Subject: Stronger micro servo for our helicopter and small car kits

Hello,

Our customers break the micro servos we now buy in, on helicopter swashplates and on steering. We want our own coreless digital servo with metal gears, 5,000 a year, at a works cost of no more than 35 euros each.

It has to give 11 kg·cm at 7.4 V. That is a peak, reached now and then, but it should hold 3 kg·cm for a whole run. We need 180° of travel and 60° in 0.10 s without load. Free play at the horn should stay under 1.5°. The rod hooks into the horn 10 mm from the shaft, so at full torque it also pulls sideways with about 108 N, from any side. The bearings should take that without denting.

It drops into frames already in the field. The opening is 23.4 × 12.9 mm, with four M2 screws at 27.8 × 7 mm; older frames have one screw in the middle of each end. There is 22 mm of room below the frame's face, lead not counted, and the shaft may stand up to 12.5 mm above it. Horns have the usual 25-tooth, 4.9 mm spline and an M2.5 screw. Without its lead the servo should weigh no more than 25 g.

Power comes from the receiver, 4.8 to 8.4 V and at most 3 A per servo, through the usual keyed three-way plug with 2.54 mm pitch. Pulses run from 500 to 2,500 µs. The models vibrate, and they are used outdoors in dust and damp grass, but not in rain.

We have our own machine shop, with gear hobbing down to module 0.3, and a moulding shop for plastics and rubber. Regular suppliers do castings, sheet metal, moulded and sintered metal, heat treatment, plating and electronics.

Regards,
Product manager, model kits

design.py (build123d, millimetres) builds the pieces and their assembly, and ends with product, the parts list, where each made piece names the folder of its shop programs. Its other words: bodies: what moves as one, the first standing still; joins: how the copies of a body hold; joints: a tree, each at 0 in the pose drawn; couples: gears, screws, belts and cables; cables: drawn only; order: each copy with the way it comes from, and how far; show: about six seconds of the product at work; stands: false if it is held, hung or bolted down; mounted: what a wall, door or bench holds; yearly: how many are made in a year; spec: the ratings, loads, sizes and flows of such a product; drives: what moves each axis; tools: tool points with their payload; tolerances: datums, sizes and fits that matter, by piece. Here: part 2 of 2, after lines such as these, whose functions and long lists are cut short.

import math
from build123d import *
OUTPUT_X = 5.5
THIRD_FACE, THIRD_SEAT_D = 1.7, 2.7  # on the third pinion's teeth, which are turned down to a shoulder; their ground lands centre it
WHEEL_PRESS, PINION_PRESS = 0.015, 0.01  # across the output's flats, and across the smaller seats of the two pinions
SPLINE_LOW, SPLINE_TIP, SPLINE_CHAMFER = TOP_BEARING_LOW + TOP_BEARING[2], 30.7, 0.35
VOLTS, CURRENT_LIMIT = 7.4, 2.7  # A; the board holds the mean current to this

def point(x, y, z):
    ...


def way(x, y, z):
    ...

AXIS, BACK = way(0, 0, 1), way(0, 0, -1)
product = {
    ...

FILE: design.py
    "order": [
        {"put": ["Middle case-1"]},
        # The middle bushes swell the thin walls toward the bearing seats. So in deck and top cover the bushes go in first,
        # and flat-ended reamers then bring their bores and the bearing's seat back to size in one holding; the piece is washed.
        {"put": ["Pin bush-1", "Pin bush-2"], "from": AXIS, "travel": 6},
        {"put": ["Low bearing outer ring-1", "Low bearing inner ring-1"], "from": AXIS, "travel": 6},
        # Teeth, journals and shims are greased as they go in; the grease holds the shims on the stub
        {"put": ["Second pinion-1"], "from": AXIS, "travel": 7},
        {"group": "third", "steps": [{"put": ["Third pinion-1"]}, {"put": ["Third gear-1"], "from": BACK, "travel": 8}]},
        {"put": ["@third"], "from": AXIS, "travel": 10},
        {"put": ["Middle shim-1"], "from": BACK, "travel": 11},
        {"put": ["Second gear-1"], "from": BACK, "travel": 11},  # pressed against an anvil on the pinion's upper end
        {"group": "shaft", "steps": [
            {"put": ["Output shaft-1"]},
            {"put": ["Top bush-1"], "from": BACK, "travel": 18},
            {"put": ["Output gear-1"], "from": BACK, "travel": 16}]},  # pressed home against the ends of the flats, which leaves the bush its float
        {"put": ["@shaft"], "from": AXIS, "travel": 17},
        {"group": "top", "steps": [{"put": ["Top cover-1"]}, {"put": ["Pin bush-3", "Pin bush-4"], "from": BACK, "travel": 10}]},
        {"put": ["@top"], "from": AXIS, "travel": 14},  # on a thin line of silicone-free sealant that stays soft, like the bottom cover later
        # Turned over, it takes the rest from the open base
        {"put": ["First gear-1"], "from": BACK, "travel": 11},
        {"put": ["Middle shim-2"], "from": BACK, "travel": 9},
        {"put": ["Motor can-1", "Motor shaft-1", "Motor pinion-1"], "from": BACK, "travel": 10},
        {"put": ["Potentiometer body-1", "Potentiometer shaft-1"], "from": BACK, "travel": 8},  # it centres on the tail before its glue sets
        # The board comes with the lead and the motor's wires on it. The three pins and the two tags are soldered now, in the open, and U1 is programmed.
        {"put": ["Control board-1"], "from": BACK, "travel": 8},
        # The cover, threaded on the lead beforehand, slides up it; a drop of glue then bonds the lead in the grommet
        {"group": "bottom", "steps": [
            {"put": ["Bottom cover-1"]},
            {"put": ["Insulator-1"], "from": AXIS, "travel": 9},
            {"put": ["Grommet-1"], "path": [way(-2.5, 0, 0), way(0, 0, 9)]}]},
        {"put": ["@bottom"], "from": BACK, "travel": 10},
        {"put": [f"Case screw-{k}" for k in (1, 2, 3, 4)], "from": BACK, "travel": 25},
        {"put": ["Plug-1"], "from": [0, 0, 1], "travel": 14},  # it comes crimped on the lead
    ],
    "show": [
        {"move": {"output": 90}, "seconds": 1.2},
        {"move": {"output": -90}, "seconds": 2},
        {"move": {"output": 45}, "seconds": 1.2},
        {"move": {"output": -45}, "seconds": 0.9},
        {"move": {"output": 0}, "seconds": 0.7},
    ],
    "tolerances": {
        "Third pinion": {"features": [{"at": [THIRD_SEAT_D / 2, 0, THIRD_FACE / 2], "size": "js6"}]},
        "Third gear": {"features": [{"at": [(THIRD_SEAT_D - PINION_PRESS) / 2, 0, THIRD_FACE / 2], "size": "JS8"}]},
    },
    "stands": False,
    "mounted": ["Top cover-1"],  # by its lugs
    "spec": {
        "grams": 23,
        "volts": VOLTS,
        "loads": [{"joint": "output", "newton_metres": 1.08}, {"on": "Output shaft-1", "newtons": 108, "way": [0, 0, -1], "at": point(OUTPUT_X, 0, SPLINE_TIP - 1)}],
        "mates": [["Output shaft-1", "M2.5"]],
    },
}
